A packing hall for food crates needs a hand-guided lifting aid on a pillar jib. Its gripper takes a whole stack of plastic crates, weighs it and sets it on a pallet, dolly or conveyor. Today two people break each stack down by hand.

Each unit is made to order for one plant. The selling price should be about 38,000 euros installed. The maker has welding, painting, machining, sheet-metal work and printing in house, and buys castings, mouldings, grinding, coatings, pneumatics and controls from regional suppliers.

Crates measure 600 x 400 mm over their rims and stack at 96 mm. The bottom rim lies 12 mm above the floor, and the walls stand 16 mm inside the rims. Surfaces near the crates are wiped daily with neutral cleaner. The pillar stands in a gap between conveyors on a 200 mm concrete floor. A stop, or loss of air or current, must leave the load held (EN 14238).

| Need | Target or limit |
|---|---|
| Payload | 100 kg |
| Stack | 14 to 17 crates, sometimes fewer |
| Stack centre from pillar | 1.1 to 2.25 m, over 150° |
| Turning the stack | 300° |
| Set-down height | floor to 500 mm |
| Free room beside each long side of the stack | 100 mm |
| Weighing error | ±0.5 kg |
| Lifting speed | 0.35 m/s |
| Steady push by hand | 50 N; must not drift when let go |
| Headroom | 5.0 m |
| Pillar width, 0.3 to 2.9 m up | 190 mm |
| Pillar foot | 400 mm square |
| Installed mass | 265 kg |
| Supplies | air at 6 bar; 24 V DC, 22 W |
| Life | 100,000 lifts a year for 10 years |
| Volume | 20 a year |

The designer's answer:

**A tall load, held low**

Seventeen crates stand 17 x 96 + 12 = 1,644 mm high and are taken by the lowest one. The stack weighs 981 N. I add 100 N of push at the grips and a jolt of 0.4 g.

A rope hoist would be cheap. But 50 N of push on about 168 kg of tool and stack leans a rope by 1.7°, which puts the top of the stack 50 mm out of plumb. The tool therefore hangs on a rigid, guided lift.

The mast must stand behind the stack. If the lift were directly above it, the stack would put 981 N x 0.435 m = 427 N m into the guides. A top arm that reaches forward leaves 75 mm of offset, or 74 N m. The mast still bears the 427 N m. In S355 tube of 80 x 40 x 3 that makes about 35 MPa at a hand hole.

**Ledges carry, pads only clamp**

Friction pads at a coefficient of 0.5 would need 981 N a side with nothing in reserve, and would press on thin crate walls. Two ledges under the bottom rim carry the weight by shape. Each is 4 mm thick, so it passes under a rim that lies 12 mm up.

Two 32 mm air cylinders close the arms with 415 N each. Rubber pads meet the rims after 25 of 30 mm, with 15 mm of ledge under each side. Each arm slides on two 16 mm rods in plain bushes.

A 20 mm cylinder inside the mast pulls two hooks onto the top crate with up to 158 N. Its 450 mm stroke covers 14 to 17 crates. For lower stacks, a keeper on each ledge reaches 12 mm over the bottom rim.

The gripper's frame, arms and ledges are stainless, because crates would scrape paint off. The stack rest is still painted and must be bare too.

**A scale that feels only weight**

Reading the lift's air pressure would cost nothing extra. But seals take about 5% of 2,721 N, or 136 N, which is 14 kg of error. One S-type cell of 300 kg goes between mast and lift instead.

Four 20 mm rods run in eight ball bushes in one block and take the moments. If the cell breaks, a yoke catches the tool after 1 mm. A run-in at 0.8 m/s puts an estimated 1,500 N on a bush rated at 1,670 N static, which is a thin margin: softer rail buffers must widen it before release.

**Air lifts, hands steer**

I estimate lift and tool at 93 kg, so 193 kg hangs on the rod when loaded: 1,893 N. At 0.4 m/s that is 757 W, far beyond a 22 W supply, so air does the lifting. An 80 mm cylinder with a 25 mm rod pulls 2,721 N at 6 bar, or 2,585 N after its seals: 1.37 times the need. It uses about 570 l/min of free air at speed, through 10 mm tube.

A profile rail on a steel column takes the moments. With the tool down, the push and the offset make about 350 N m. Over carriages 310 mm apart that is 1.1 kN each, against 26.5 kN.

Slew, trolley and swivel have no motors, which serves the price. The trolley rolls at about 0.5% of 241 kg, or 12 N. Each slew pivot bears 11 kN in a PTFE-lined bush. At a coefficient of 0.05 the two resist with 11 N m. The swivel turns 340° in two taper roller bearings, until a lug meets a rubber-sleeved peg and spares the hoses.

**A jib level enough to stay put**

The wheels hold the trolley only up to a slope of about 0.5%. At full reach the post bears 9.81 x (241 kg x 2.65 m + 61 kg x 1.45 m) = 7.1 kN m. A larger tube would be lighter and stiffer: 190 x 12.5 mm fits the gap at 204 kg, and I have yet to source it.

At 170 mm across, a 10 mm wall leans 0.68% and its tube weighs 147 kg. A 20 mm wall leans 0.41% and weighs 276 kg. Tie rods can offset a steady lean, but not its change with load and reach, which the thinner wall makes 1.7 times as large. Either wall misses the mass target. I take the 20 mm one, because a trolley that runs away with a stack is the worse fault.

Two tie rods set the unloaded tip 11 mm above level, against the mean lean. Two hollow aluminium crane rails, 300 mm apart, let the lift rise between them. A single rail would have the lift column in its way.

**Twenty a year: plate, tube and bar**

No casting or mould pays at this volume. Plates and sheets are cut by laser and bent. Tubes and bars are sawn and drilled. Milling and turning are kept mainly for pieces that hold bearings, rods or pins.

Laser-cut tapped plates must be thick enough for their threads: the weigh plate takes M10 in 12 mm. The mast is one length, too long for our mill, so its slot is chain drilled and filed. The mitre of mast and top arm gets a flush 8 mm plate that keeps both tubes in shape.

Crane rails, wheel carriers, cylinders, valves, cell and controls are bought.

**Hoses, leads and a safe stop**

Air and current enter at the post's top and hang in two loops under one rail. Slack in hose and cable serves lift and swivel. Grip tubes and sensor leads run inside top arm and mast, away from crates.

A stop closes a spring-applied rod lock of 5,000 N, 2.6 times the load. It also dumps the lift's supply, so a check valve shuts. The grip and hold-down valves have two coils and keep their position without current.

**Building and servicing it**

Each grip cylinder is screwed to its guide block on the bench, and the pair is pushed into the cross tube. The hold-down cylinder enters the mast from below, before the gripper closes it. The column comes up through the trolley with the head already on, and then the rails slide over the wheels. On site the post is anchored, the jib pinned with its ties already set, and the mast hung last, by four screws from below.

Covered hand holes reach the hold-down's elbows and switch. The belly cover opens on the grip switches.

**Check against the brief**

- Payload: the lift has the force for 100 kg; arms and grip rods are still to be worked out, and a proof load tested.
- Stack: met for 14 to 17 crates, with up to 409 of the hooks' 450 mm. With fewer, the keepers hold only the lowest; whether the others tip in the jolt has to be worked out.
- Reach: met. Stack centres from 1.03 to 2.43 m at the worst angle, over more than 155°, against 1.1 to 2.25 m over 150°.
- Turning: met, 340° against 300°.
- Set-down: met. The arms reach the floor with 14 mm of stroke in hand, and the crate's foot rises to 578 mm against 500 mm.
- Room beside the stack: met, 84 mm of 100 mm at the arms' screw heads.
- Weighing: to be tested. The cell resolves 0.1 kg, but bush friction and the pull of the tubes and leads that pass the cell are unknown.
- Speed: to be tested; laid out for 0.4 m/s.
- Push and drift: to be tested. I estimate a slope of at most 0.15% with the post plumb. At full reach, a post 11 / 6,690 = 0.16% out of plumb lets the jib swing, so its base needs shims.
- Headroom: met, 4,411 mm of 5,000 mm with the column raised.
- Pillar and foot: met, 170 mm of 190 and 360 mm of 400. Whether the floor holds the eight M16 anchors at 7.1 kN m has to be worked out.
- Mass: missed. The post's tube alone weighs 276 kg, and I estimate about 500 kg in all. The other 224 kg would leave only 41 kg for a tube, so I ask the buyer: may the installed mass rise to about 500 kg?
- Supplies: air met, as summed above; current to be measured. The listed loads add up to about 21 W of 22 W.
- Holding the load: laid out with two independent means for a stop or a loss of air or current; to be tested to EN 14238. Missed for the tool itself if the whole load is lost at once, as told below.
- Cleaning: laid out for neutral cleaner; the aluminium pieces would not stand an alkaline one.
- Life: to be tested. The seam at the mitre is the tightest place. Its fatigue is to be worked out.
- Price: not costed. Hand-moved axes, bought crane rails and cut stock serve it.

One weakness stays. If the whole load is lost at once, the tool jumps an estimated 75 mm before the rod lock holds. Before release the lift needs an oil-filled check cylinder with a valve that stays open at lifting speed and shuts in a faster rise, and a drop test with the rated load must prove it. I have yet to work out its bore, its place beside the lift cylinder, the speed above 0.4 m/s at which the valve shuts, and the blow that lift and trolley then take. The model still lacks this cylinder and its valve.

design.py (build123d, millimetres) builds the pieces and their assembly, and ends with product, the parts list, where each made piece names the folder of its shop programs. Its other words: bodies: what moves as one, the first standing still; joins: how the copies of a body hold; joints: a tree, each at 0 in the pose drawn; loose: taken away before the rest moves; stops: copies that meet at the end of a range; couples: gears, screws, belts and cables; cables: drawn only; order: each copy with the way it comes from, and how far; show: about six seconds of the product at work; stands: false if it is held, hung or bolted down; mounted: what a wall, door or bench holds; carries: the load of its use; yearly: how many are made in a year; spec: the ratings, loads, sizes and flows of such a product; drives: what moves each axis; tools: tool points with their payload. Part 1 of 5:

FILE: design.py
"""Crate stack gripper with a built-in scale, on an air-balanced lift that runs along a slewing jib on a post.

The lift's axis is x = y = 0; the arms point along +y and the operator stands at -y.
"""
import math

from build123d import *


PAYLOAD = 100  # kg

# ---- What it works on ----
CRATE_L, CRATE_W, CRATE_PITCH, CRATE_FOOT, CRATE_RIM, CRATE_INSET, CRATE_WALL, CRATES = 600, 400, 96, 12, 10, 16, 4, 17
PALLET_L, PALLET_W, PALLET_H, PLANK_T, PALLET_BLOCK = 1200, 1000, 144, 22, 100
PALLET_CORNER, PALLET_TURN, STACK_ON_PALLET = (-1690, -60), 30, (900, 220)

# ---- Cross member ----
CROSS, CROSS_WALL, CROSS_R, CROSS_L = 80, 3, 6, 380
CROSS_Y, CROSS_Z = -280, 395
DECK_T, DECK_HALF, APEX_HALF, APEX_Y = 10, 150, 25, -125  # the deck points back to the mast
DECK_END = CROSS_L / 2 - 5  # it runs on under the arms' roots and backs the guide blocks' screws
DECK_WINDOW = (30, 62)  # tubes and leads come down through it
BELLY_T, BELLY_FRONT = 2, 32
BELLY_SCREWS = [(side * x, y) for side in (-1, 1) for x, y in ((55, -20), (100, 15))]
BUMPER_L, BUMPER_H, BUMPER_T = 280, 90, 15  # it meets both rims of the bottom crate
BUMPER_SCREWS = [(-80, 30), (80, 30)]  # above the grip cylinders
SENSOR_D, SENSOR_L, SENSOR_Z = 12, 45, -16  # M12 x 1; it looks at the crate's wall under the hand hold
TUBE_HOLE, SWITCH_HOLE, SENSOR_ROOM = 50, 25, 25  # the grip switches are set through their holes, with the belly cover off

# ---- Grip slides ----
GRIP_STROKE = 30  # the pads meet the crate after 25, so the cylinders clamp it with stroke in hand
BLOCK_PLAY = 2  # the tube may be 1.2 under size inside; its seam lies at the bottom
GUIDE, GUIDE_L, GUIDE_CHAMFER = CROSS - 2 * CROSS_WALL - BLOCK_PLAY, 80, 3
GUIDE_X = (CROSS_L - GUIDE_L) / 2
GUIDE_SCREW_PITCH = 44  # 46 in front of the block's heel, each M8 bears 2.2 kN under the rated stack
GRIP_Z = CROSS_Z + BLOCK_PLAY / 2  # the blocks are drawn up against the top wall
GRIP_ROD_D, GRIP_ROD_L, GRIP_ROD_SEAT, SHAFT_FIT = 16, 150, 35, 0.01  # h6 shafting
GRIP_RODS = [(-24, 23), (-24, -23)]
BUSH_OD, BUSH_L, BUSH_FLANGE, BUSH_FLANGE_T = 18, 17, 24, 1
PISTON_Y = 12.5
COMPACT, COMPACT_L, COMPACT_PITCH, COMPACT_PORT, COMPACT_NOSE = 47, 44 + GRIP_STROKE, 32.5, 8.2, 7  # ISO 21287, bore 32
COMPACT_REAR = GUIDE_X - GUIDE_L / 2 - COMPACT_L
COMPACT_SCREWS = [(PISTON_Y + a * COMPACT_PITCH / 2, b * COMPACT_PITCH / 2) for a in (-1, 1) for b in (-1, 1)]
PORT_XS, PORT_TILTS = (COMPACT_REAR + COMPACT_PORT, COMPACT_REAR + COMPACT_L - COMPACT_PORT), (0, -11)  # the elbows lie inside the tube, and go in with the cylinder
SWITCH_X = COMPACT_REAR + COMPACT_L / 2
SLIDE_L, SLIDE_W, SLIDE_H, SLIDE_CHAMFER = 55, 84, 103.4, 4
SLIDE_COUNTERBORE = 9
PUSH_D, PUSH_STUD, PUSH_NECK, PUSH_RELIEF = 12, 12, 3.1, 2.5
G18, G38 = 9.73, 16.66  # ISO 228 port threads

# ---- Arms ----
ARM_X, ARM_H, ARM_W, ARM_T, ARM_R = 280, 110, 35, 3, 6
ARM_TIP, ARM_ROOT_W, ARM_ROOT_R = 470, 100, 20
ARM_SCREWS = [(y, z) for y in (-34, 34) for z in (-34, 34)]
WALL_L, WALL_T = ARM_TIP - SLIDE_W / 2 - 2, 6  # the tapped inner wall
WELD_GAP = 0.1
LEDGE_L, LEDGE_H, LEDGE_W, LEDGE_T, LEDGE_R = 400, 45, 35, 4, 5
LEDGE_SCREW_PITCH, LEDGE_SCREW_Z = 110, -23
LEDGE_SCREWS = [(k * LEDGE_SCREW_PITCH, LEDGE_SCREW_Z) for k in (-1.5, -0.5, 0.5, 1.5)]
RIM_KEEPER_L, RIM_KEEPER_H, RIM_KEEPER_W, RIM_KEEPER_GRIP = 150, 16, 28, 15  # it reaches 12 over the bottom crate's rim, so the stack cannot tip over the ledges' ends
STRIP_H, STRIP_T, STRIP_LOW, STRIP_PITCH, STRIP_SCREW_Z = 35, 16, 15, 130, 25
STRIP_LEAD, STRIP_TIP = 50, 3  # the ramps lead in a crate that stands up to 42 aside
RUBBER_H, RUBBER_T, RUBBER_SKIVE = 16, 4, 60  # the pads clamp the rims where the two lowest crates meet, with 15 of ledge under each side
GRIP_CLAMP = ARM_X - ARM_W - STRIP_T - RUBBER_T - CRATE_W / 2
CAP_H, CAP_T, CAP_R, CAP_EDGE, CAP_SUNK = 104, 25, 18, 6, 12
CAP_SCREWS = [(17, -36), (17, 36)]
PISTON_TIP = COMPACT_REAR + COMPACT_L + COMPACT_NOSE + GRIP_STROKE
SLIDE_X = ARM_X - ARM_T
ROD_END_X = SLIDE_X - SLIDE_L + GRIP_ROD_SEAT
PUSH_L = ROD_END_X - PISTON_TIP

# ---- Mast and top arm ----
MAST_W, MAST_D, MAST_WALL, MAST_R, MAST_H = 40, 80, 3, 6, 1750
MAST_Y = -360
FOOT_T, FOOT_HALF, FOOT_FRONT, FOOT_REAR = 15, 62, 68, -44  # thick, so that it does not bend the mast's wall at the seam
FOOT_WINDOW_L = MAST_D / 2 - MAST_WALL - FOOT_REAR - FOOT_T  # it leaves a web of one thickness at the rear
FOOT_SCREWS = [(x, y) for x in (-42, 42) for y in (-6, 55)]
FOOT_Z = CROSS_Z + CROSS / 2 + DECK_T
MAST_Z = FOOT_Z + FOOT_T
TOP_Z = FOOT_Z + MAST_H
MITRE_T, MITRE_L, MITRE_WINDOW_W, MITRE_WINDOW_L = 8, 114, 22, 70  # a flush plate in the mitre keeps both tubes in shape; tubes and leads pass through its window
MITRE_BACK = MITRE_T / 2 / math.cos(math.radians(45))  # each tube ends so far short of the corner
MITRE_Z = TOP_Z - MAST_D / 2 - MITRE_BACK
ENTRY_YS, ENTRY_D, ENTRY_LINING = (-170, -125), 20, 2  # one hole for the grip's tubes, one for the hold-down's tubes and the leads
CLIP_X, CLIP_Y, CLIP_REACH = -5, -330, 12
PLATE_W, PLATE_D, WEIGH_T = 150, 120, 12
TIP_WALL, TIP_R, TIP_BEVEL = 8, 12, 32  # a short, hot-finished tube across the arm's end; its open, bevelled ends let the key reach the plate's screws
TOP_ARM_L = -MAST_Y - PLATE_D / 2
TIP_COPE = 4  # the arm's end is coped to the tip's corners, so that the seam is closed all round
PLATE_SCREWS = [(x, y) for x in (-55, 55) for y in (-35, 35)]  # from below
PAD_W, PAD_H, PAD_T, PAD_PITCH = 25, 70, 10, 44
HAND_HOLE, COVER_Y, COVER_W, COVER_H, COVER_T, COVER_PITCH = 40, 8, 52, 66, 2, 53
HAND_HOLES = [(-1, 1355), (1, 1082), (1, 1545)]  # side and height; those on the far side open on the hold-down's elbows and switch

# ---- Hold-down ----
HOLD_STROKE, HOLD_Z, SLOT_W = 450, 2065, 10
COLLAR_LOW, COLLAR_HIGH, COLLAR_HALF, COLLAR_T, COLLAR_NOSE = -25, 30, 24, 6, 110
GLIDE_BACK, GLIDE_LIP, GLIDE_PLAY = 14, 10, 0.5
COLLAR_BOLTS = [(side * (MAST_D / 2 + GLIDE_BACK / 2), z) for side in (-1, 1) for z in (-13, 18)]
HOOK_FROM, HOOK_TO, HOOK_LOW, HOOK_HIGH, HOOK_T = 15, 240, 33, 63, 12
HOOK_CATCH, HOOK_NOSE, HOOK_LEAD = 160, 10, 3  # a steep step, 5 inside the top crate's wall and less deep than a crate's foot
HOOK_SCREWS = [(30, 48), (95, 48)]
ROUND_BORE, ROUND_CAP_D, ROUND_CAP, ROUND_EYE_W, ROUND_NOSE = 20, 27, 16, 16, 24  # ISO 6432
ROUND_PIVOT = 71 + HOLD_STROKE
EYE_REACH, ROUND_THREAD = 36, 20
ROUND_ROD_Z = HOLD_Z - EYE_REACH - 4
ROUND_Z = ROUND_ROD_Z - ROUND_NOSE - HOLD_STROKE
ANCHOR_Z, ANCHOR_HOLE, ANCHOR_FLANGE, ANCHOR_FLANGE_T = ROUND_Z - ROUND_PIVOT, 14, 20, 3
ROUND_PORTS = (-ROUND_CAP / 2, 11 + ROUND_CAP / 2 - ROUND_PIVOT)
ROUND_PISTON_L = 28
PARKED_Z = ROUND_Z - ROUND_CAP - ROUND_PISTON_L / 2  # the switch sits at the piston's middle with the hooks up

# ---- Stack rest ----
REST, REST_WALL, REST_R, REST_L, REST_Z = 40, 2, 4, 1030, 1045
PLUG_HEAD, REST_TIP_D, REST_TIP_L, REST_NECK, REST_NECK_L = 5, 32, 64, 16, 22  # the rubber tip leads the rest past the crates' rims
REST_Y = CROSS_Y + CROSS / 2 + BUMPER_T - REST / 2
REST_PADS = (1120, 1480)
BRACKET_L = REST_Y - REST / 2 - MAST_Y - MAST_D / 2 - PAD_T

# ---- Console and grips ----
CONSOLE_W, CONSOLE_D, CONSOLE_T, CONSOLE_Y, CONSOLE_Z = 210, 100, 2, -520, 1150
GUARD_W, GUARD_R = 290, 10  # the top runs on over both hands
STEM_W, STEM_H, STEM_L, STEM_GRIP = 40, 80, 120, 62
CONSOLE_H = STEM_H + 2 * CONSOLE_T
PAD_Y = MAST_Y - MAST_D / 2 - PAD_T
HANDLE_Y, HANDLE_D, HANDLE_WALL, HANDLE_L, GRIP_D, GRIP_L = -500, 22, 2, 444, 30, 104
STEM_SCREWS = [(x, -521) for x in (-13, 13)]
TOP_BUTTONS, REAR_BUTTONS = [(-80, -528), (80, -528)], (-75, 75)  # raise and lower; grip and release
CONSOLE_GLAND, BUTTON_HOLE = (-40, -520), 22.3  # IEC 60947-5-1, 22 mm
STOP_Z, STOP_W, STOP_H, STOP_EAR, STOP_PITCH = 1152, 50, 48, 3, 60  # the stop button has its own box on the mast, just ahead of the right hand
STOP_GLAND = (MAST_W / 2 + STOP_H / 2, CONSOLE_Z - 20)  # in the console's wall toward the mast

# ---- Display ----
DISPLAY_W, DISPLAY_L, DISPLAY_H, DISPLAY_R, DISPLAY_WALL = 66, 112, 26, 8, 3
DISPLAY_Y, DISPLAY_Z, DISPLAY_TILT = -463, 1541, 45  # the middle of its back
FACE_W, FACE_L, FACE_T = 44, 106, 2
WINDOW_W, WINDOW_H, WINDOW_Y = 36, 20, -14
FACE_GLAND_Y, BACK_GLAND_Y = 38, -40
HEEL_W, HEEL_L, HEEL_H = 50, 44, 16  # the block on its back, which the bracket's cheeks hold
DISPLAY_SCREWS = [(y, -HEEL_H / 2 - 1) for y in (-11, 11)]
PERCH_T, PERCH_Z, PERCH_PLAY = 3, 1545, 0.2
PERCH_W = HEEL_W + 2 * (PERCH_T + PERCH_PLAY)

# ---- Weighing head ----
WEIGH_Z = TOP_Z + WEIGH_T
HEAD, HEAD_CHAMFER, HEAD_Z, HEAD_TOP = 100, 4, 2410, 2755
GROOVE_W, GROOVE_L, GROOVE_DEPTH, GROOVE_Z = 12, 84, 3, 2636
OIL_HOLE = (14, 2725)
# The weigh plate and the yoke tie the four rods into a cage, which takes the tool's moment as push and pull at 90 kN m/rad.
# A bush bears 120 N with the tool at rest, 290 N with 100 N at the grips, and 1500 N if the rated stack meets a buffer at 0.8 m/s.
WEIGH_RODS = [(x, y) for x in (-30, 30) for y in (-30, 30)]
WEIGH_ROD_D, WEIGH_ROD_L, WEIGH_ROD_SEAT, ROD_BORE = 20, 495, 4, 24
BALL_BUSH_OD, BALL_BUSH_L, BALL_BUSH_SPAN = 32, 45, 31.5  # ISO 10285
YOKE_W, YOKE_T, YOKE_SEAT, YOKE_PLAY = 30, 30, 10, 1.5
YOKE_Z = WEIGH_Z - WEIGH_ROD_SEAT + WEIGH_ROD_L - YOKE_SEAT
RETAINER_T, CATCH_GAP = 3, 1  # set at the cell's rod ends; the yoke lands on the upper retainer if the cell breaks
HEAD_CAP_Z = YOKE_Z - CATCH_GAP
HEAD_L, HEAD_CAP_H = HEAD_CAP_Z - RETAINER_T - HEAD_Z, HEAD_TOP - HEAD_CAP_Z
HEAD_CORE, HEAD_CORE_L = 40, 150  # it lightens the block
YOKE_ROOM, NUT_ROOM, NUT_ROOM_DEPTH, PILOT_H = 43, 48, 14, 4
HEAD_SCREWS, HEAD_SCREW_SUNK = [(40, 0), (-40, 0), (0, 40), (0, -40)], 25
HANGER_PIN_L, DRIFT_HOLE = 90, 6  # the control box covers its hole, and it is driven out from the far side
CELL_W, CELL_T, CELL_H = 51, 25, 76
LINK, EYE_W, CELL_PIN_D = 40, 16, 12  # from the cell to the middle of a rod end
HANG_Z, EYE_ROOM = HEAD_Z + 20, 38
CELL_Z = HANG_Z - LINK - CELL_H / 2
CLEVIS_W, CLEVIS_T, CLEVIS_SLOT = 40, 30, 16.2
CLEVIS_PIN = CELL_Z - CELL_H / 2 - LINK - WEIGH_Z

# ---- Control box ----
BOX_W, BOX_H, BOX_D, BOX_T, BOX_R, BOX_Z = 146, 172, 112, 2, 5, 2498
LID_LIP, LID_PLAY, BOX_LUG = 12, 0.3, 14
LID_SCREWS = [(a * (BOX_W / 2 - 9), b * (BOX_H / 2 - 9)) for a in (-1, 1) for b in (-1, 1)]
BOX_SCREW_ZS = (2450, 2500, 2560)
DIN_L, DIN_W, DIN_H, DIN_T, DIN_Z, DIN_SCREW_X, DIN_BOSS = 138, 35, 7.5, 1, 2520, 50, 5  # IEC 60715
MODULE_H, MODULE_STEP, MODULE_D, MODULE_NOSE = 90, 44, 58, 45  # DIN 43880
MODULES = {"fuse": (-63.5, 8), "PLC": (-14, 90), "relay": (40.5, 17.5), "cell": (58.5, 17.5)}  # middle and width on the rail
VALVE_Y, VALVE_SCREW_X, VALVE_PITCH, VALVE_ROW, VALVE_BOSS = -125, 33, 13, 12, (52, 38)
TOP_GLAND, SIDE_GLAND = (20, -140), (-138, 2510)
CELL_GLAND, SENSOR_GLAND = (55, -90), (-55, -110)
GLAND_HOLE = 16.2

# ---- Swivel ----
SWIVEL_D, SWIVEL_H, SWIVEL_RANGE, SWIVEL_TURN = 100, 105, 170, -90  # the housing is turned so that its lug points along the arms
SWIVEL_CIRCLE, SWIVEL_SCREWS, SWIVEL_COUNTERBORE = 40, 8, 55
TAPER_BORE, TAPER_OD, TAPER_T, TAPER_CUP = 30, 55, 17, 13  # 32006
SEAT_LOW, SEAT_HIGH, SWIVEL_WAIST, CUP_FIT = 20, 78, 48, 0.03  # the spindle's nut stands 8 out of the housing, for a hook spanner
SEAL_BORE, SEAL_OD, SEAL_W, SEAL_LEAD, SEAL_LEAD_L = 40, 62, 7, 0.6, 2
SPINDLE_Z = HEAD_TOP + SEAT_HIGH + TAPER_T
SPINDLE_NECK, SPINDLE_FLANGE, SPINDLE_FLANGE_T, SPINDLE_SPIGOT, SPINDLE_BORE = 16, 68, 20, 30, 14
SPINDLE_SEAT_L, SPINDLE_RELIEF, SPINDLE_UNDERCUT, SPINDLE_TAIL, SPINDLE_CIRCLE, SPINDLE_FIT = 90, 3, 1.2, 106, 26, 0.02
LUG_Z, LUG_D, LUG_L, LUG_SEAT, LUG_SCREW_R = 88, 12, 60, 19, 40
PEG_L, SLEEVE_D = 70, 18  # its shoulder passes through the lift plate
PEG_X = (LUG_D + SLEEVE_D) / 2 / math.sin(math.radians(180 - SWIVEL_RANGE))

# ---- Lift ----
LIFT_STROKE, LIFT_DOWN = 600, 355  # the arms come to rest on the floor with 14 in hand; the ledges then pass under a crate's rim
LIFT_UP = LIFT_STROKE - LIFT_DOWN
LIFT_PLATE_Z, LIFT_PLATE_T, LIFT_PLATE_W = SPINDLE_Z + SPINDLE_NECK + SPINDLE_FLANGE_T, 20, 100
SPIGOT_Z = LIFT_PLATE_Z + LIFT_PLATE_T + 1
COUPLING_STUD, COUPLING_L, M20_NUT = 20, 122, 10
LIFT_ROD_Z = SPIGOT_Z - COUPLING_STUD + COUPLING_L + M20_NUT
ISO, ISO_CAP, ISO_PITCH, ISO_COLLAR, ISO_NOSE, LOCK_L = 94, 43, 72, 45, 46, 95  # ISO 15552, bore 80
ISO_TOP = LOCK_L + 128 + LIFT_STROKE
ISO_SCREWS = [(a * ISO_PITCH / 2, b * ISO_PITCH / 2) for a in (-1, 1) for b in (-1, 1)]
LOCK_PORT_Z = 48
TROLLEY_Z = LIFT_ROD_Z + LIFT_UP + ISO_NOSE
COLUMN_X, COLUMN_Z, INNER, INNER_WALL, INNER_L = 150, LIFT_PLATE_Z + LIFT_PLATE_T, 80, 4, 1255
# One size 25 profile rail guides the column; the walls of column and post give enough to take up the tubes' bow.
TRACK_L, TRACK_W, TRACK_H, TRACK_WAIST, TRACK_PITCH, TRACK_HOLES, TRACK_SINK = 1000, 23, 22, 16.6, 60, 17, 9
CARRIAGE_L, CARRIAGE_STEEL, CARRIAGE_W, CARRIAGE_H, CARRIAGE_GAP, CARRIAGE_PITCH = 84, 58, 48, 40, 5.5, 35
CARRIAGE_ZS = (70, 380)  # over the trolley
TRACK_Z = TROLLEY_Z + (sum(CARRIAGE_ZS) + LIFT_DOWN - LIFT_UP) / 2
TRACK_SCREW_XS = [(k - (TRACK_HOLES - 1) / 2) * TRACK_PITCH for k in range(TRACK_HOLES)]
CARRIAGE_SCREWS = [(a * CARRIAGE_PITCH / 2, b * CARRIAGE_PITCH / 2) for a in (-1, 1) for b in (-1, 1)]
POST_W, POST_D, POST_WALL, POST_L = 100, 60, 5, 420
POST_Y = INNER / 2 + CARRIAGE_H + POST_D / 2
POST_FOOT_W, POST_FOOT_T, POST_FOOT_FRONT, POST_FOOT_REAR, COLUMN_ROOM = 190, 12, 160, -80, 92
POST_SCREWS = [(x, y) for x in (-72, 72) for y in (-55, 45, 135)]
KEEPER_H, KEEPER_T, KEEPER_GAP, KEEPER_BOLT_YS = 40, 8, 3, (-20, 20)  # the plate lands on the post if the rod's coupling fails
KEEPER_Z = TROLLEY_Z + POST_FOOT_T + POST_L + LIFT_DOWN + KEEPER_GAP + KEEPER_H / 2

# ---- Trolley and its air panel ----
TROLLEY_L, TROLLEY_W, TROLLEY_T, TROLLEY_R, TROLLEY_RIM = 640, 210, 6, 8, 55  # it stands on four legs between the rails, so that the lift can rise past them
TROLLEY_BASE, GAUGE = 260, 150
LEG_W, LEG_FOOT, LEG_LAP = 104, 30, 26
BRACE_W, BRACE_T = 86, 5
CARRIER_PITCH, CARRIER_RISE, CARRIER_END = 60, 60, 70
PANEL_X, PANEL_W, PANEL_H, PANEL_T, PANEL_FOOT = -200, 250, 295, 3, 45
PANEL_SCREWS = [(PANEL_X - 28, y) for y in (-60, 60)]
PANEL_HOLE, PANEL_HOLE_AT = 30, (5, 215)  # the leads from the junction box pass through its grommet
SERVICE_AT, DUMP_VALVE_AT, REGULATOR_AT, LOCK_VALVE_AT = (-70, 260), (75, 260), (75, LOCK_L + ISO_CAP / 2), (35, LOCK_PORT_Z)  # y, and height over the trolley
UNIT_D, UNIT_PITCH, STUB = 56, 30, 18
JUNCTION_X, JUNCTION_GLAND_Y, JUNCTION_SCREW_Y = -282, 24, 48
AIR_IN_AT, AIR_OUT_AT = (-120, -55), (-75, -72)
TROLLEY_GLANDS = [AIR_OUT_AT, (JUNCTION_X, JUNCTION_GLAND_Y), (JUNCTION_X, -JUNCTION_GLAND_Y)]
BRACE_HOSE, BRACE_CABLES = (0, -62), [(0, -24), (0, 24)]
UNDER_WAY_Y, UNDER_WAY_Z = 72, 80

# ---- Jib ----
JIB_HEADING, JIB_RADIUS = -80, 2170  # its direction, and the lift's distance from the pivot
REACH_IN, REACH_OUT = 800, 2500
PILLAR_D, PILLAR_WALL, PILLAR_TOP = 170, 20, 3750  # seamless S355 tube; its heavy wall keeps the jib so near level that the loaded trolley stays where it is left
RAIL_Z, RAIL_L, RAIL_W, RAIL_H, RAIL_WALL = 3050, 2800, 80, 110, 3
RAIL_LIP, RAIL_GAP, RAIL_ROOM, T_MOUTH, T_LIP, T_W, T_H = 7, 14, 70, 14, 7, 26, 12
RAIL_TOP = RAIL_Z + RAIL_H
BUFFER_D, BUFFER_Z = 40, 42  # the cable trolley passes under the buffers
BUFFER_XS = (REACH_IN - TROLLEY_BASE - CARRIER_END - BUFFER_D / 2, REACH_OUT + TROLLEY_BASE + CARRIER_END + BUFFER_D / 2)
PIVOT_OFF, SLEW, SLEW_MIDDLE = GAUGE, 90, 45  # the pivot stands beside the post; the jib swings 90 either way, until a bumper meets the post
BUMPER_D, BUMPER_LENGTH, BUMPER_STUD = 50, 30, 25
ANGLE, ANGLE_T, ANGLE_L = 100, 8, 2 * GAUGE + RAIL_W  # one across each end of the rails, which butt on it; drawn without its root radius
ANGLE_X = PILLAR_D / 2 + BUMPER_LENGTH
RAIL_X = ANGLE_X + ANGLE_T
TIP_X = RAIL_X + RAIL_L + ANGLE_T
SLOT_PITCH, SLOT_BAR_L, SLOT_X = 40, 80, 55
KING, KING_WALL, PIVOT_Z, PIVOT_SPAN = 60, 3, 3075, 600  # each pivot bears 11 kN across at full reach
EYE_T, EYE_HALF, EYE_NOSE = 15, 35, 30
PIVOT_D, PIVOT_BUSH, PIVOT_FLANGE, PIVOT_FLANGE_T, THRUST_T = 20, 23, 30, 1.5, 3  # ISO 3547 wrapped bush
FORK_T, FORK_H, FORK_HALF, FORK_BACK, PIN_PLAY = 8, 40, 75, 100, 0.25
FORK_ZS = (PIVOT_Z - PIVOT_FLANGE_T - THRUST_T - FORK_T, PIVOT_Z + PIVOT_SPAN + (EYE_T - FORK_H) / 2)  # the lower fork carries the weight; the upper leaves its eye free to rise and fall
SPREADER_X, SPREADER_D, SPREADER_HALF = 135, 80, 195
TIE_Y, TIE_L, TIE_D, TIE_LUG_L, TIE_LUG_R, TIE_LUG_H = 175, 2660, 16, 72, 22, 30  # grade 8.8, 5.4 kN each; each is shortened by one turn of a fork head, which sets the unloaded tip 11 above level against the mean lean
TIE_HEAD, TIE_HEAD_SLOT, TIE_HEAD_REACH, TIE_HEAD_NOSE, TIE_WASHER_T = 32, 64, 96, 19, 3  # DIN 71752, 16 x 64

# ---- Foot and top of the post ----
BASE_W, BASE_T, BASE_R, BASE_HOLE = 360, 15, 20, 130
ANCHORS = [(a * x, b * y) for x, y in ((150, 90), (90, 150)) for a in (-1, 1) for b in (-1, 1)]  # M16, bonded 125 deep in the concrete; 8 kN on the worst
ANCHOR_L, ANCHOR_WASHER_T = 42, 3  # only what stands above the floor is drawn
GUSSET_L, GUSSET_H, GUSSET_T, GUSSET_TOE = 150, 180, 8, 15
GUSSET_TURNS = range(45, 360, 90)
FEED_W, FEED_REACH, FEED_PITCH, FEED_T = 100, 180, 44, 8

# ---- Festoon ----
CLAMP_X, SLIDER_X, SLIDER_SHARE = 250, 1070, 0.5  # along the jib; the cable trolley makes half the lift's way
SLIDER_L, SLIDER_LOW, SADDLE_R, SADDLE_W, SADDLE_Z, SADDLE_LANE = 110, 12, 35, 44, -135, 12
LOOP_RUN, LOOP_DROP, LOOP_SLOPE = 150, 250, 1.5

# ---- Standard fasteners ----
PITCH = {3: 0.5, 4: 0.7, 5: 0.8, 6: 1, 8: 1.25, 10: 1.5, 12: 1.75, 16: 2, 20: 1.5}
CLEARANCE = {3: 3.4, 4: 4.5, 5: 5.5, 6: 6.6, 8: 9, 10: 11, 12: 13.5, 16: 17.5}
CAP_HEAD = {4: 7, 5: 8.5, 6: 10, 8: 13, 10: 16, 12: 18}
BUTTON_HEAD = {3: 5.7, 4: 7.6, 5: 9.5, 6: 10.5, 8: 14}
SOCKET = {3: 2.5, 4: 3, 5: 4, 6: 5, 8: 6, 10: 8, 12: 10}
HEXAGON = {6: (10, 4, 5.2, 7), 8: (13, 5.3, 6.8, 9.2), 10: (16, 6.4, 8.4, 11.4), 12: (18, 7.5, 10.8, 14.4), 16: (24, 10, 14.8, 19), 20: (30, 12.5, 18, 22)}  # flats, head, nut, lock nut
SHOULDER = {8: (6, 11, 13, 5.5), 10: (8, 13, 16, 7), 12: (10, 16, 18, 8), 16: (12, 18, 24, 11), 20: (16, 22, 30, 14)}  # ISO 7379: thread, its length, head, its height
GLANDS = {16: (19, 23, 10, 22), 20: (25, 27, 13, 26)}  # flats, height, bore, lock nut's flats
RIVET_NUTS = {5: (7, 12, 5.5)}  # hole, length, thread at the far end
ELBOW_AXIS, ELBOW_REACH = 14, 21
RIB_GRIP = 0.08  # of plastic plugs and caps
WASHER_T = 1.6  # ISO 7089, M6

X, Y, Z = Vector(1, 0, 0), Vector(0, 1, 0), Vector(0, 0, 1)
ABOVE = (Align.CENTER, Align.CENTER, Align.MIN)
BELOW = (Align.CENTER, Align.CENTER, Align.MAX)


# ======================================================================== features

def facing(at, way, x=None):
    """A place whose z points along way."""
    return Location(Plane(origin=at, x_dir=x, z_dir=way))


def places(points, way):
    return [facing(p, way) for p in points]


def holes(points, way, d, depth, lead=0.0):
    """Plain holes into the face that looks along way, with a 45 degree lead-in or countersink."""
    with Locations(*places(points, way)):
        Cylinder(d / 2, depth, align=BELOW, mode=Mode.SUBTRACT)
        if lead:
            Cone(d / 2, d / 2 + lead, lead, align=BELOW, mode=Mode.SUBTRACT)


def countersunk(points, way, m, depth):
    """Holes for ISO 10642 screws."""
    holes(points, way, CLEARANCE[m], depth, lead=(2.24 * m - CLEARANCE[m]) / 2)


def counterbored(points, way, m, depth, sunk):
    """Holes for ISO 4762 screws."""
    holes(points, way, CLEARANCE[m], depth)
    holes(points, way, CAP_HEAD[m] + 1, sunk)


def tapped(points, way, m, depth):
    """Blind threads, drilled three pitches deeper."""
    holes(points, way, m, depth)
    holes(points, way, m - PITCH[m], depth + 3 * PITCH[m])


def bosses(points, way, d, height):
    with Locations(*places(points, way)):
        Cylinder(d / 2, height, align=ABOVE)


def stubs(points, way, tube):
    """Push-in ports that belong to a bought unit."""
    bosses(points, way, tube + 8, STUB)
    holes([Vector(p) + way * STUB for p in points], way, tube + 0.2, STUB)


def hexagon(z, flats, height, mode=Mode.ADD):
    with BuildSketch(Plane.XY.offset(z)) as outline:
        RegularPolygon(flats / 2, 6, major_radius=False)
    extrude(outline.sketch, amount=height, mode=mode)


def turned(profile):
    """Revolves an outline of (radius, z) about z."""
    with BuildSketch(Plane.XZ) as half:
        Polygon(*profile, align=None)
    revolve(half.sketch, axis=Axis.Z)


def box_section(w, h, wall, r):
    with BuildSketch() as section:
        RectangleRounded(w, h, r)
        RectangleRounded(w - 2 * wall, h - 2 * wall, r - wall, mode=Mode.SUBTRACT)
    return section.sketch


def bent_section(path, t, r):
    """The section of bent sheet whose middle follows path; r is the inside radius."""
    with BuildSketch() as section:
        with BuildLine():
            FilletPolyline(*path, radius=r + t / 2)
        trace(line_width=t)
    return section.sketch


def channel(w, h, t, r):
    """A U of sheet that stands on y = 0, by its outside sizes."""
    return bent_section([((t - w) / 2, h), ((t - w) / 2, t / 2), ((w - t) / 2, t / 2), ((w - t) / 2, h)], t, r)


def flange(start, end, height, t, r):
    """Bends a wall up from the edge of a floor that lies on z = 0, to the left of it."""
    run = Vector(end) - Vector(start)
    side = Plane(origin=start, x_dir=run.cross(Z), z_dir=-run)
    with BuildSketch(side) as section:
        add(bent_section([(-t, t / 2), (r + t / 2, t / 2), (r + t / 2, height)], t, r))
    extrude(section.sketch, amount=run.length, dir=run)


def around(radius, count, first, z):
    return [Vector(radius, 0, z).rotate(Axis.Z, first + 360 / count * k) for k in range(count)]


def on(points, z):
    return [(x, y, z) for x, y in points]


def across(points, x):
    return [(x, y, z) for y, z in points]


# ======================================================================== gripper

GUIDE_SCREW_XS = (GUIDE_X - GUIDE_SCREW_PITCH / 2, GUIDE_X + GUIDE_SCREW_PITCH / 2)
DECK_SCREWS = [(side * x, PISTON_Y) for side in (1, -1) for x in GUIDE_SCREW_XS]
FOOT_ON_DECK = [(x, y + MAST_Y - CROSS_Y) for x, y in FOOT_SCREWS]


def make_cross_tube():
    half = CROSS / 2
    with BuildPart() as tube:
        with BuildSketch(Plane.YZ):
            add(box_section(CROSS, CROSS, CROSS_WALL, CROSS_R))
        extrude(amount=CROSS_L / 2, both=True)
        holes(on(DECK_SCREWS, half), Z, CLEARANCE[8], CROSS_WALL)
        holes([(x, y, half) for x, y in FOOT_ON_DECK if y > -half], Z, CLEARANCE[10], CROSS_WALL)
        holes([(0, -half, 0)], -Y, TUBE_HOLE, CROSS_WALL)
        holes([(side * SWITCH_X, PISTON_Y, -half) for side in (1, -1)], -Z, SWITCH_HOLE, CROSS_WALL)
        holes([(0, half, SENSOR_Z)], Y, SENSOR_D, CROSS_WALL)
        holes([(x, half, z) for x, z in BUMPER_SCREWS], Y, RIVET_NUTS[5][0], CROSS_WALL)
        holes(on(BELLY_SCREWS, -half), -Z, RIVET_NUTS[5][0], CROSS_WALL)
    return tube.part


def make_deck():
    half = CROSS / 2
    with BuildPart() as deck:
        with BuildSketch():
            right = [(APEX_HALF, APEX_Y), (DECK_HALF, -half), (DECK_END, -half), (DECK_END, half - 2 * CROSS_R)]
            Polygon(*right, *((-x, y) for x, y in reversed(right)), align=None)
            fillet(vertices(), 5)
            with Locations((0, MAST_Y - CROSS_Y)):
                RectangleRounded(*DECK_WINDOW, 5, mode=Mode.SUBTRACT)
        extrude(amount=DECK_T)
        holes(on(FOOT_ON_DECK, DECK_T), Z, 10, DECK_T)
        countersunk(on(DECK_SCREWS, DECK_T), Z, 8, DECK_T)
    return deck.part


def make_belly_cover():
    inset, slope = 2 * BELLY_T, math.atan2(-APEX_Y - CROSS / 2, DECK_HALF - APEX_HALF)
    end, apex = DECK_HALF - inset / math.sin(slope), APEX_HALF - inset * math.tan(slope / 2)
    rim = [(-end, -CROSS / 2), (-apex, APEX_Y + inset), (apex, APEX_Y + inset), (end, -CROSS / 2)]
    with BuildPart() as cover:
        with BuildSketch():
            Polygon(*rim, (end - 30, BELLY_FRONT), (30 - end, BELLY_FRONT), align=None)
            fillet(vertices().group_by(Axis.Y)[-1], 8)
        extrude(amount=BELLY_T)
        for start, stop in zip(rim, rim[1:]):
            step = (Vector(stop) - Vector(start)).normalized() * 0.3
            flange(Vector(start) + step, Vector(stop) - step, CROSS + BELLY_T - 0.5, BELLY_T, BELLY_T)
        holes(on(BELLY_SCREWS, 0), -Z, CLEARANCE[5], BELLY_T)
    return cover.part


def make_front_bumper():
    with BuildPart() as bumper:
        Box(BUMPER_L, BUMPER_H, BUMPER_T, align=ABOVE)
        countersunk([(x, -z, BUMPER_T) for x, z in BUMPER_SCREWS], Z, 5, BUMPER_T)
        holes([(0, -SENSOR_Z, BUMPER_T)], Z, SENSOR_ROOM, BUMPER_T)
    return bumper.part


def make_guide_block():
    end = GUIDE_L / 2
    with BuildPart() as block:
        Box(GUIDE_L, GUIDE, GUIDE)
        chamfer(block.edges().filter_by(Axis.X), GUIDE_CHAMFER)
        for side in (1, -1):
            holes(across(GRIP_RODS, side * end), X * side, BUSH_OD, end, lead=0.5)
            tapped([(x - GUIDE_X, PISTON_Y, side * GUIDE / 2) for x in GUIDE_SCREW_XS], Z * side, 8, 16)
        holes([(end, PISTON_Y, 0)], X, PUSH_D + 2, GUIDE_L)
        counterbored(across(COMPACT_SCREWS, end), X, 6, GUIDE_L, end)
    return block.part


def make_slide_block():
    with BuildPart() as block:
        Box(SLIDE_L, SLIDE_W, SLIDE_H, align=(Align.MAX, Align.CENTER, Align.CENTER))
        chamfer(block.edges().filter_by(Axis.Y).group_by(Axis.X)[-1], SLIDE_CHAMFER)
        holes(across(GRIP_RODS, -SLIDE_L), -X, GRIP_ROD_D, GRIP_ROD_SEAT, lead=0.5)
        holes([(-SLIDE_L, PISTON_Y, 0)], -X, PUSH_D + 2, GRIP_ROD_SEAT)
        counterbored(across([*GRIP_RODS, (PISTON_Y, 0)], 0), X, 8, SLIDE_L - GRIP_ROD_SEAT, SLIDE_COUNTERBORE)
        tapped(across(ARM_SCREWS, 0), X, 8, 15)
        tapped([(x + ARM_T - ARM_ROOT_W / 2, -SLIDE_W / 2, z) for x, z in CAP_SCREWS], -Y, 6, 12)
    return block.part


def make_grip_rod():
    with BuildPart() as rod:
        Cylinder((GRIP_ROD_D - SHAFT_FIT) / 2, GRIP_ROD_L, align=BELOW)
        chamfer(rod.edges().filter_by(GeomType.CIRCLE), 1)
        tapped([(0, 0, 0)], Z, 8, 16)
    return rod.part


def make_push_rod():
    r, neck, tip = PUSH_D / 2, PUSH_NECK, -PUSH_L - PUSH_STUD
    with BuildPart() as rod:
        turned([(0, 0), (r - 0.5, 0), (r, -0.5), (r, -PUSH_L), (neck, -PUSH_L), (neck, -PUSH_L - PUSH_RELIEF), (4, -PUSH_L - PUSH_RELIEF), (4, tip + 0.8), (3.2, tip), (0, tip)])
        tapped([(0, 0, 0)], Z, 8, 16)
        holes([(r, 0, -GRIP_ROD_SEAT - 12)], X, 4, PUSH_D)  # for a tommy bar
    return rod.part


def make_arm():
    root = SLIDE_W / 2
    with BuildPart() as arm:
        with BuildSketch(Plane(origin=(0, -root, 0), x_dir=-Z, z_dir=Y)):
            add(channel(ARM_H, ARM_ROOT_W, ARM_T, ARM_R))
        extrude(amount=root + ARM_TIP)
        with BuildSketch() as plan:
            Polygon((0, -root), (0, ARM_TIP), (-ARM_W, ARM_TIP), (-ARM_W, root), (-ARM_ROOT_W, root), (-ARM_ROOT_W, -root), align=None)
            fillet([v for v in plan.vertices() if abs(v.X + ARM_W) < 1 and v.Y < ARM_TIP - 1], ARM_ROOT_R)
            fillet(plan.vertices().group_by(Axis.X)[0], 8)
        extrude(amount=ARM_H, both=True, mode=Mode.INTERSECT)
        holes(across(ARM_SCREWS, 0), X, CLEARANCE[8], ARM_T)
    return arm.part


STRIP_SCREWS = [(k * STRIP_PITCH, STRIP_SCREW_Z) for k in (-1, 0, 1)]
RIM_KEEPER_SCREWS = [(side * LEDGE_SCREW_PITCH / 2, 0) for side in (1, -1)]


def make_arm_wall():
    with BuildPart() as wall:
        Box(WALL_L, ARM_H - 2 * ARM_T - 2 * WELD_GAP, WALL_T, align=BELOW)
        holes(on(LEDGE_SCREWS, 0), Z, 6, WALL_T)
        holes(on(STRIP_SCREWS, 0), Z, 5, WALL_T)
    return wall.part


def make_arm_tip():
    """One closes each end of the arm's box; the one at the root hands its torque to the web."""
    with BuildPart() as tip:
        with BuildSketch():
            Rectangle(ARM_W - ARM_T - WALL_T - 2 * WELD_GAP, ARM_H - 2 * ARM_T - 2 * WELD_GAP)
            fillet(vertices().group_by(Axis.X)[-1], ARM_R)
        extrude(amount=-ARM_T)
    return tip.part


def make_ledge():
    low, half = (LEDGE_T - ARM_H) / 2, LEDGE_L / 2
    with BuildPart() as ledge:
        with BuildSketch(Plane.YZ):
            add(bent_section([(LEDGE_H - ARM_H / 2, LEDGE_T / 2), (low, LEDGE_T / 2), (low, LEDGE_W)], LEDGE_T, LEDGE_R))
        extrude(amount=half, both=True)
        fillet(ledge.edges().filter_by(Axis.Y).group_by(Axis.Z)[-1], 12)  # they lead the ledge in under the crate
        fillet(ledge.edges().filter_by(Axis.Z).group_by(Axis.Y)[-1], 5)
        holes(on(LEDGE_SCREWS, LEDGE_T), Z, CLEARANCE[6], LEDGE_T)
    return ledge.part


def make_rim_keeper():
    with BuildPart() as keeper:
        Box(RIM_KEEPER_L, RIM_KEEPER_H, RIM_KEEPER_W, align=ABOVE)
        counterbored(on(RIM_KEEPER_SCREWS, RIM_KEEPER_W), Z, 6, RIM_KEEPER_W, RIM_KEEPER_W - RIM_KEEPER_GRIP)
    return keeper.part


def make_wear_strip():
    end, flat = LEDGE_L / 2, LEDGE_L / 2 - STRIP_LEAD
    with BuildPart() as strip:
        with BuildSketch(Plane.XZ):
            Polygon((-end, 0), (end, 0), (end, STRIP_TIP), (flat, STRIP_T), (-flat, STRIP_T), (-end, STRIP_TIP), align=None)
        extrude(amount=-STRIP_H)
        countersunk([(x, z - STRIP_LOW, STRIP_T) for x, z in STRIP_SCREWS], Z, 5, STRIP_T)
    return strip.part


def make_grip_pad():
    end, skive = LEDGE_L / 2 - STRIP_LEAD, RUBBER_T * math.tan(math.radians(RUBBER_SKIVE))
    with BuildPart() as pad:
        with BuildSketch(Plane.XZ):
            Polygon((-end, 0), (end, 0), (end - skive, RUBBER_T), (skive - end, RUBBER_T), align=None)
        extrude(amount=RUBBER_H / 2, both=True)
    return pad.part


def make_corner_cap():
    with BuildPart() as cap:
        with BuildSketch():
            RectangleRounded(ARM_ROOT_W, CAP_H, CAP_R)
        extrude(amount=CAP_T)
        fillet(cap.edges().group_by(Axis.Z)[-1], CAP_EDGE)
        holes(on(CAP_SCREWS, CAP_T), Z, CLEARANCE[6], CAP_T)
        holes(on(CAP_SCREWS, CAP_T), Z, 13, CAP_SUNK)
    return cap.part


# ======================================================================== mast

def make_mast_foot():
    with BuildPart() as foot:
        with BuildSketch():
            Polygon((-FOOT_HALF, FOOT_FRONT), (-FOOT_HALF, -16), (1 - APEX_HALF, FOOT_REAR), (APEX_HALF - 1, FOOT_REAR), (FOOT_HALF, -16), (FOOT_HALF, FOOT_FRONT), align=None)
            fillet(vertices(), 6)
            with Locations((0, FOOT_REAR + FOOT_T + FOOT_WINDOW_L / 2)):
                RectangleRounded(MAST_W - 2 * MAST_WALL, FOOT_WINDOW_L, MAST_R - MAST_WALL, mode=Mode.SUBTRACT)
        extrude(amount=FOOT_T)
        holes(on(FOOT_SCREWS, FOOT_T), Z, CLEARANCE[10], FOOT_T)
    return foot.part


SLOT_MIDDLE = HOLD_Z - HOLD_STROKE / 2 - MAST_Z
STOP_SCREWS = [(0, side * STOP_PITCH / 2) for side in (1, -1)]
COVER_SCREWS = [(0, side * COVER_PITCH / 2) for side in (1, -1)]


def hand_hole(side, z):
    x = side * MAST_W / 2
    holes([(x, COVER_Y, z)], X * side, HAND_HOLE, MAST_WALL)
    holes([(x, COVER_Y, z + up) for _, up in COVER_SCREWS], X * side, 3, MAST_WALL)


def make_mast():
    length = TOP_Z - MAST_Z
    with BuildPart() as mast:
        with BuildSketch():
            add(box_section(MAST_W, MAST_D, MAST_WALL, MAST_R))
        extrude(amount=length)
        split(bisect_by=Plane(origin=(0, 0, MITRE_Z - MAST_Z), z_dir=Y + Z), keep=Keep.BOTTOM)
        with BuildSketch(Plane.YZ):
            with Locations((0, SLOT_MIDDLE)):
                SlotCenterToCenter(HOLD_STROKE, SLOT_W, rotation=90)
        extrude(amount=MAST_W / 2, both=True, mode=Mode.SUBTRACT)
        holes([(MAST_W / 2, 0, ANCHOR_Z - MAST_Z)], X, ANCHOR_HOLE, MAST_W)
        holes([(MAST_W / 2, 0, STOP_Z + up - MAST_Z) for _, up in STOP_SCREWS], X, 4, MAST_WALL)
        for side, z in HAND_HOLES:
            hand_hole(side, z - MAST_Z)
    return mast.part


def make_mitre_plate():
    with BuildPart() as plate:
        with BuildSketch():
            RectangleRounded(MAST_W, MITRE_L, MAST_R)
            SlotOverall(MITRE_WINDOW_L, MITRE_WINDOW_W, rotation=90, mode=Mode.SUBTRACT)
        extrude(amount=MITRE_T)
    return plate.part

def make_top_arm():
    half = MAST_D / 2
    with BuildPart() as arm:
        with BuildSketch(Plane.XZ.offset(half)):
            add(box_section(MAST_W, MAST_D, MAST_WALL, MAST_R))
        extrude(amount=-TOP_ARM_L - TIP_COPE - half)
        split(bisect_by=Plane(origin=(0, MITRE_BACK, 0), z_dir=Y + Z), keep=Keep.TOP)
        with BuildSketch(Plane.YZ):
            with Locations((-MAST_Y, 0)):
                RectangleRounded(PLATE_D, MAST_D, TIP_R)
        extrude(amount=MAST_W / 2, both=True, mode=Mode.SUBTRACT)
        holes([(0, y - MAST_Y, half) for y in ENTRY_YS], Z, ENTRY_D, MAST_WALL)
        holes([(CLIP_X + CLIP_REACH, CLIP_Y - MAST_Y, half)], Z, 3, MAST_WALL)
    return arm.part


def make_top_arm_tip():
    half = MAST_D / 2
    with BuildPart() as tip:
        with BuildSketch(Plane.YZ):
            add(box_section(PLATE_D, MAST_D, TIP_WALL, TIP_R))
        extrude(amount=PLATE_W / 2, both=True)
        for side in (1, -1):
            split(bisect_by=Plane(origin=(side * PLATE_W / 2, 0, half), z_dir=(X * side).rotate(Axis.Y, side * TIP_BEVEL)), keep=Keep.BOTTOM)
        holes(on([*WEIGH_RODS, (0, 0)], half), Z, CAP_HEAD[10] + 2, TIP_WALL)
        holes(on(PLATE_SCREWS, half), Z, CLEARANCE[10], TIP_WALL)
    return tip.part


PAD_SCREWS = [(0, -PAD_PITCH / 2), (0, PAD_PITCH / 2)]


def make_mast_pad():
    with BuildPart() as pad:
        Box(PAD_W, PAD_H, PAD_T, align=ABOVE)
        holes(on(PAD_SCREWS, PAD_T), Z, 8, PAD_T)
    return pad.part


def make_switch_cover():
    with BuildPart() as cover:
        with BuildSketch():
            RectangleRounded(COVER_W, COVER_H, 4)
        extrude(amount=COVER_T)
        holes(on(COVER_SCREWS, COVER_T), Z, CLEARANCE[3], COVER_T)
    return cover.part


def make_anchor_bush():
    r, rim, tip = ANCHOR_HOLE / 2 - 0.05, ANCHOR_FLANGE / 2, (ROUND_EYE_W - MAST_W) / 2 + 0.05
    with BuildPart() as bush:
        turned([(0, tip), (r - 0.5, tip), (r, tip + 0.5), (r, 0), (rim, 0), (rim, ANCHOR_FLANGE_T - 0.5), (rim - 0.5, ANCHOR_FLANGE_T), (0, ANCHOR_FLANGE_T)])
        holes([(0, 0, ANCHOR_FLANGE_T)], Z, 8.2, MAST_W)
    return bush.part


def make_collar_plate():
    rear = -MAST_D / 2 - GLIDE_BACK - 3
    with BuildPart() as plate:
        with BuildSketch():
            Polygon((rear, COLLAR_LOW), (COLLAR_NOSE - 45, COLLAR_LOW), (COLLAR_NOSE, COLLAR_HIGH - 20), (COLLAR_NOSE, HOOK_HIGH), (HOOK_FROM, HOOK_HIGH), (HOOK_FROM, COLLAR_HIGH), (rear, COLLAR_HIGH), align=None)
            fillet(vertices(), 5)
        extrude(amount=COLLAR_T)
        holes(on(COLLAR_BOLTS, COLLAR_T), Z, CLEARANCE[6], COLLAR_T)
        holes([(0, 0, COLLAR_T)], Z, 8.3, COLLAR_T)
        holes(on(HOOK_SCREWS, COLLAR_T), Z, 6, COLLAR_T)
    return plate.part


def make_glide():
    with BuildPart() as glide:
        with BuildSketch(Plane.XY.offset(COLLAR_LOW)):
            with Locations((0, (MAST_D + GLIDE_BACK - GLIDE_LIP) / 2)):
                Rectangle(2 * COLLAR_HALF, GLIDE_BACK + GLIDE_LIP)
            RectangleRounded(MAST_W + 2 * GLIDE_PLAY, MAST_D + 2 * GLIDE_PLAY, MAST_R + GLIDE_PLAY, mode=Mode.SUBTRACT)
        extrude(amount=COLLAR_HIGH - COLLAR_LOW)
        holes([(COLLAR_HALF, y, z) for y, z in COLLAR_BOLTS if y > 0], X, CLEARANCE[6], 2 * COLLAR_HALF)
    return glide.part


def make_hook():
    toe = HOOK_LOW - HOOK_NOSE
    with BuildPart() as hook:
        with BuildSketch():
            Polygon((HOOK_FROM, HOOK_LOW), (HOOK_CATCH, HOOK_LOW), (HOOK_CATCH + HOOK_LEAD, toe), (HOOK_TO, toe), (HOOK_TO, HOOK_HIGH - 20), (HOOK_TO - 70, HOOK_HIGH), (HOOK_FROM, HOOK_HIGH), align=None)
            step = [v for v in vertices() if HOOK_CATCH - 1 < v.X < HOOK_CATCH + HOOK_LEAD + 1]
            fillet([v for v in vertices() if v not in step], 8)
            fillet([v for v in vertices() if HOOK_CATCH - 1 < v.X < HOOK_CATCH + HOOK_LEAD + 1], HOOK_LEAD)
        extrude(amount=HOOK_T)
        holes(on(HOOK_SCREWS, HOOK_T), Z, CLEARANCE[6], HOOK_T)
    return hook.part


def make_stack_rest():
    screws = [z + up - REST_Z for z in REST_PADS for _, up in PAD_SCREWS]
    with BuildPart() as rest:
        with BuildSketch():
            add(box_section(REST, REST, REST_WALL, REST_R))
        extrude(amount=REST_L)
        holes([(0, -REST / 2, z) for z in screws], -Y, CLEARANCE[8], REST_WALL)
        holes([(0, REST / 2, z) for z in screws], Y, CAP_HEAD[8] + 2, REST_WALL)
    return rest.part


def make_rest_bracket():
    with BuildPart() as bracket:
        Box(PAD_W, PAD_H, BRACKET_L, align=ABOVE)
        holes(on(PAD_SCREWS, BRACKET_L), Z, CLEARANCE[8], BRACKET_L)
    return bracket.part


# ======================================================================== console and display

def make_handle_stem():
    with BuildPart() as stem:
        Box(STEM_W, STEM_H, STEM_L, align=ABOVE)
        counterbored(on(PAD_SCREWS, STEM_L), Z, 8, STEM_L, STEM_L - STEM_GRIP)
        holes([(STEM_W / 2, 0, PAD_Y - HANDLE_Y)], X, HANDLE_D + 0.25, STEM_W, lead=0.5)
        holes([(0, 0, STEM_L)], Z, 8, STEM_L + HANDLE_Y - PAD_Y)  # for the set screw
        for side in (1, -1):
            tapped([(x, side * STEM_H / 2, PAD_Y - y) for x, y in STEM_SCREWS], Y * side, 5, 10)
    return stem.part


def make_handle_bar():
    with BuildPart() as bar:
        Cylinder(HANDLE_D / 2, HANDLE_L)
        Cylinder(HANDLE_D / 2 - HANDLE_WALL, HANDLE_L, mode=Mode.SUBTRACT)
    return bar.part


def make_console_shell():
    """Top, front and rear of the console; it is drawn upside down, as it is bent."""
    def top(points):
        return [(-x, y - CONSOLE_Y, 0) for x, y in points]

    with BuildPart() as shell:
        with BuildSketch(Plane.YZ):
            add(channel(CONSOLE_D, CONSOLE_H, CONSOLE_T, CONSOLE_T))
        extrude(amount=CONSOLE_W / 2, both=True)
        with BuildSketch():
            RectangleRounded(GUARD_W, CONSOLE_D - 4 * CONSOLE_T, GUARD_R)
        extrude(amount=CONSOLE_T)
        with Locations((0, CONSOLE_D / 2, 0)):
            Box(STEM_W + 1, 4 * CONSOLE_T + 4, CONSOLE_H, align=ABOVE, mode=Mode.SUBTRACT)
        holes(top(TOP_BUTTONS), -Z, BUTTON_HOLE, CONSOLE_T)
        holes(top([CONSOLE_GLAND]), -Z, GLAND_HOLE, CONSOLE_T)
        holes(top(STEM_SCREWS), -Z, CLEARANCE[5], CONSOLE_T)
        holes([(-x, -CONSOLE_D / 2, CONSOLE_H / 2) for x in REAR_BUTTONS], -Y, BUTTON_HOLE, CONSOLE_T)
        holes([(-STOP_GLAND[0], CONSOLE_D / 2, CONSOLE_Z + CONSOLE_H / 2 - STOP_GLAND[1])], Y, GLAND_HOLE, CONSOLE_T)
    return shell.part


def make_console_base():
    with BuildPart() as base:
        with BuildSketch(Plane.XZ):
            add(channel(CONSOLE_W, CONSOLE_H - CONSOLE_T - 0.4, CONSOLE_T, CONSOLE_T))
        extrude(amount=CONSOLE_D / 2 - CONSOLE_T - 0.4, both=True)
        fillet(base.edges().filter_by(Axis.X).group_by(Axis.Z)[-1], CONSOLE_T)
        holes([(x, y - CONSOLE_Y, 0) for x, y in STEM_SCREWS], -Z, CLEARANCE[5], CONSOLE_T)
        holes([(CONSOLE_W / 2, HANDLE_Y - CONSOLE_Y, CONSOLE_H / 2)], X, HANDLE_D + 1, CONSOLE_W)
    return base.part


DISPLAY = Pos(0, DISPLAY_Y, DISPLAY_Z) * Rot(DISPLAY_TILT, 0, 0)


def make_display_bracket():
    """A U on the mast's pad; the upper edges of its cheeks follow the display's back."""
    seat = Pos(0, -PAD_Y, -PERCH_Z) * DISPLAY
    with BuildPart() as bracket:
        with BuildSketch(Plane(origin=(0, 0, 0), x_dir=-X, z_dir=Z)):
            add(channel(PERCH_W, PAD_Y - DISPLAY_Y + HEEL_L / 3, PERCH_T, PERCH_T))
        extrude(amount=PAD_H / 2, both=True)
        split(bisect_by=Plane(seat * Pos(0, 0, -1)), keep=Keep.BOTTOM)
        fillet(bracket.edges().filter_by(Axis.X).group_by(Axis.Y)[0], 5)
        holes([(x, 0, z) for x, z in PAD_SCREWS], Y, CLEARANCE[8], PERCH_T)
        holes([(seat * Pos(PERCH_W / 2, y, z)).position for y, z in DISPLAY_SCREWS], X, CLEARANCE[5], PERCH_W)
    return bracket.part


# ======================================================================== weighing head

def make_weigh_plate():
    with BuildPart() as plate:
        with BuildSketch():
            RectangleRounded(PLATE_W, PLATE_D, 8)
        extrude(amount=WEIGH_T)
        holes(on(WEIGH_RODS, WEIGH_T), Z, WEIGH_ROD_D, WEIGH_ROD_SEAT, lead=0.5)
        holes(on([*WEIGH_RODS, (0, 0)], WEIGH_T), Z, CLEARANCE[10], WEIGH_T)
        holes(on(PLATE_SCREWS, WEIGH_T), Z, 10, WEIGH_T)
    return plate.part


def make_weigh_rod():
    with BuildPart() as rod:
        Cylinder((WEIGH_ROD_D - SHAFT_FIT) / 2, WEIGH_ROD_L, align=ABOVE)
        chamfer(rod.edges().filter_by(GeomType.CIRCLE), 1)
        tapped([(0, 0, 0)], -Z, 10, 22)
        tapped([(0, 0, WEIGH_ROD_L)], Z, 10, 22)
    return rod.part


def make_cell_clevis():
    with BuildPart() as clevis:
        with BuildSketch(Plane.XZ):
            Rectangle(CLEVIS_W, CLEVIS_PIN + 16, align=(Align.CENTER, Align.MIN))
            chamfer(vertices().group_by(Axis.Y)[-1], 3)
            with Locations((0, CLEVIS_PIN + 4)):
                SlotOverall(52, CLEVIS_SLOT, rotation=90, mode=Mode.SUBTRACT)
        extrude(amount=CLEVIS_T / 2, both=True)
        holes([(CLEVIS_W / 2, 0, CLEVIS_PIN)], X, CELL_PIN_D, CLEVIS_W, lead=0.5)
        tapped([(0, 0, 0)], -Z, 10, 22)
    return clevis.part


def head_outline():
    with BuildSketch() as outline:
        Rectangle(HEAD, HEAD)
        chamfer(vertices(), HEAD_CHAMFER)
    return outline.sketch


def yoke_outline(play):
    """Two bars that cross, from rod to rod."""
    with BuildSketch() as outline:
        for turn in (45, -45):
            SlotCenterToCenter(2 * Vector(WEIGH_RODS[0]).length, YOKE_W + 2 * play, rotation=turn)
        fillet([v for v in outline.vertices() if Vector(v).length < YOKE_W], 12 - play)
    return outline.sketch


def make_head_block():
    """One piece holds all eight ball bushes in line."""
    back = -HEAD / 2
    with BuildPart() as block:
        extrude(head_outline(), amount=HEAD_L)
        holes(on(WEIGH_RODS, HEAD_L), Z, ROD_BORE, HEAD_L)
        for z, way in ((0, -Z), (HEAD_L, Z)):
            holes(on(WEIGH_RODS, z), way, BALL_BUSH_OD, BALL_BUSH_L, lead=0.5)
        holes([(0, 0, HEAD_L)], Z, HEAD_CORE, HEAD_CORE_L)
        tapped(on(HEAD_SCREWS, HEAD_L), Z, 8, 17)
        tapped(on(HEAD_SCREWS[:2], 0), -Z, 8, 15)
        with BuildSketch():
            SlotOverall(52, CLEVIS_SLOT)  # room for the upper rod end
        extrude(amount=EYE_ROOM, mode=Mode.SUBTRACT)
        pin = [(0, back, HANG_Z - HEAD_Z)]
        holes(pin, -Y, CELL_PIN_D, HANGER_PIN_L + 1, lead=0.5)
        holes(pin, -Y, CELL_PIN_D - 0.5, HANGER_PIN_L + 2)  # run-out for the reamer
        holes([(0, -back, HANG_Z - HEAD_Z)], Y, DRIFT_HOLE, HEAD - HANGER_PIN_L)
        tapped([(0, back, z - HEAD_Z) for z in BOX_SCREW_ZS], -Y, 8, 16)
        with BuildSketch(Plane.XZ.offset(HEAD / 2)):
            with Locations((0, GROOVE_Z - HEAD_Z)):
                SlotOverall(GROOVE_L, GROOVE_W, rotation=90)
        extrude(amount=-GROOVE_DEPTH, mode=Mode.SUBTRACT)
    return block.part


def make_rod_yoke():
    with BuildPart() as yoke:
        extrude(yoke_outline(0), amount=YOKE_T)
        holes(on(WEIGH_RODS, 0), -Z, WEIGH_ROD_D, YOKE_SEAT, lead=0.5)
        holes(on(WEIGH_RODS, YOKE_T), Z, CLEARANCE[10], YOKE_T)
    return yoke.part


def swivel_screws(z):
    return around(SWIVEL_CIRCLE, SWIVEL_SCREWS, 180 / SWIVEL_SCREWS, z)


def make_head_cap():
    with BuildPart() as cap:
        extrude(head_outline(), amount=HEAD_CAP_H)
        bosses([(0, 0, HEAD_CAP_H)], Z, TAPER_OD - 0.08, PILOT_H)  # centres the swivel
        chamfer(cap.edges().group_by(Axis.Z)[-1], 0.5)
        holes([(0, 0, HEAD_CAP_H + PILOT_H)], Z, NUT_ROOM, NUT_ROOM_DEPTH + PILOT_H)
        extrude(yoke_outline(YOKE_PLAY), amount=YOKE_ROOM, mode=Mode.SUBTRACT)
        counterbored(on(HEAD_SCREWS, HEAD_CAP_H), Z, 8, HEAD_CAP_H, HEAD_SCREW_SUNK)
        tapped(swivel_screws(HEAD_CAP_H), Z, 6, 12)
        holes([(OIL_HOLE[0], -HEAD / 2, OIL_HOLE[1] - HEAD_CAP_Z)], -Y, 6, 18)  # the ball bushes are oiled through it
    return cap.part


def make_bush_retainer():
    with BuildPart() as plate:
        extrude(head_outline(), amount=RETAINER_T)
        holes(on(WEIGH_RODS, RETAINER_T), Z, ROD_BORE, RETAINER_T)
        holes([(0, 0, RETAINER_T)], Z, HEAD_CORE, RETAINER_T)
        holes(on(HEAD_SCREWS, RETAINER_T), Z, CLEARANCE[8], RETAINER_T)
    return plate.part


def in_box(x, y, z):
    """A place on the product, seen from the control box's back wall."""
    return x, z - BOX_Z, -y - HEAD / 2


BOX_LOW, BOX_HIGH = BOX_Z - BOX_H / 2, BOX_Z + BOX_H / 2
VALVE_SCREWS = [(side * VALVE_SCREW_X, VALVE_Y) for side in (1, -1)]
DIN_SCREWS = [(side * DIN_SCREW_X, DIN_Z - BOX_Z) for side in (1, -1)]
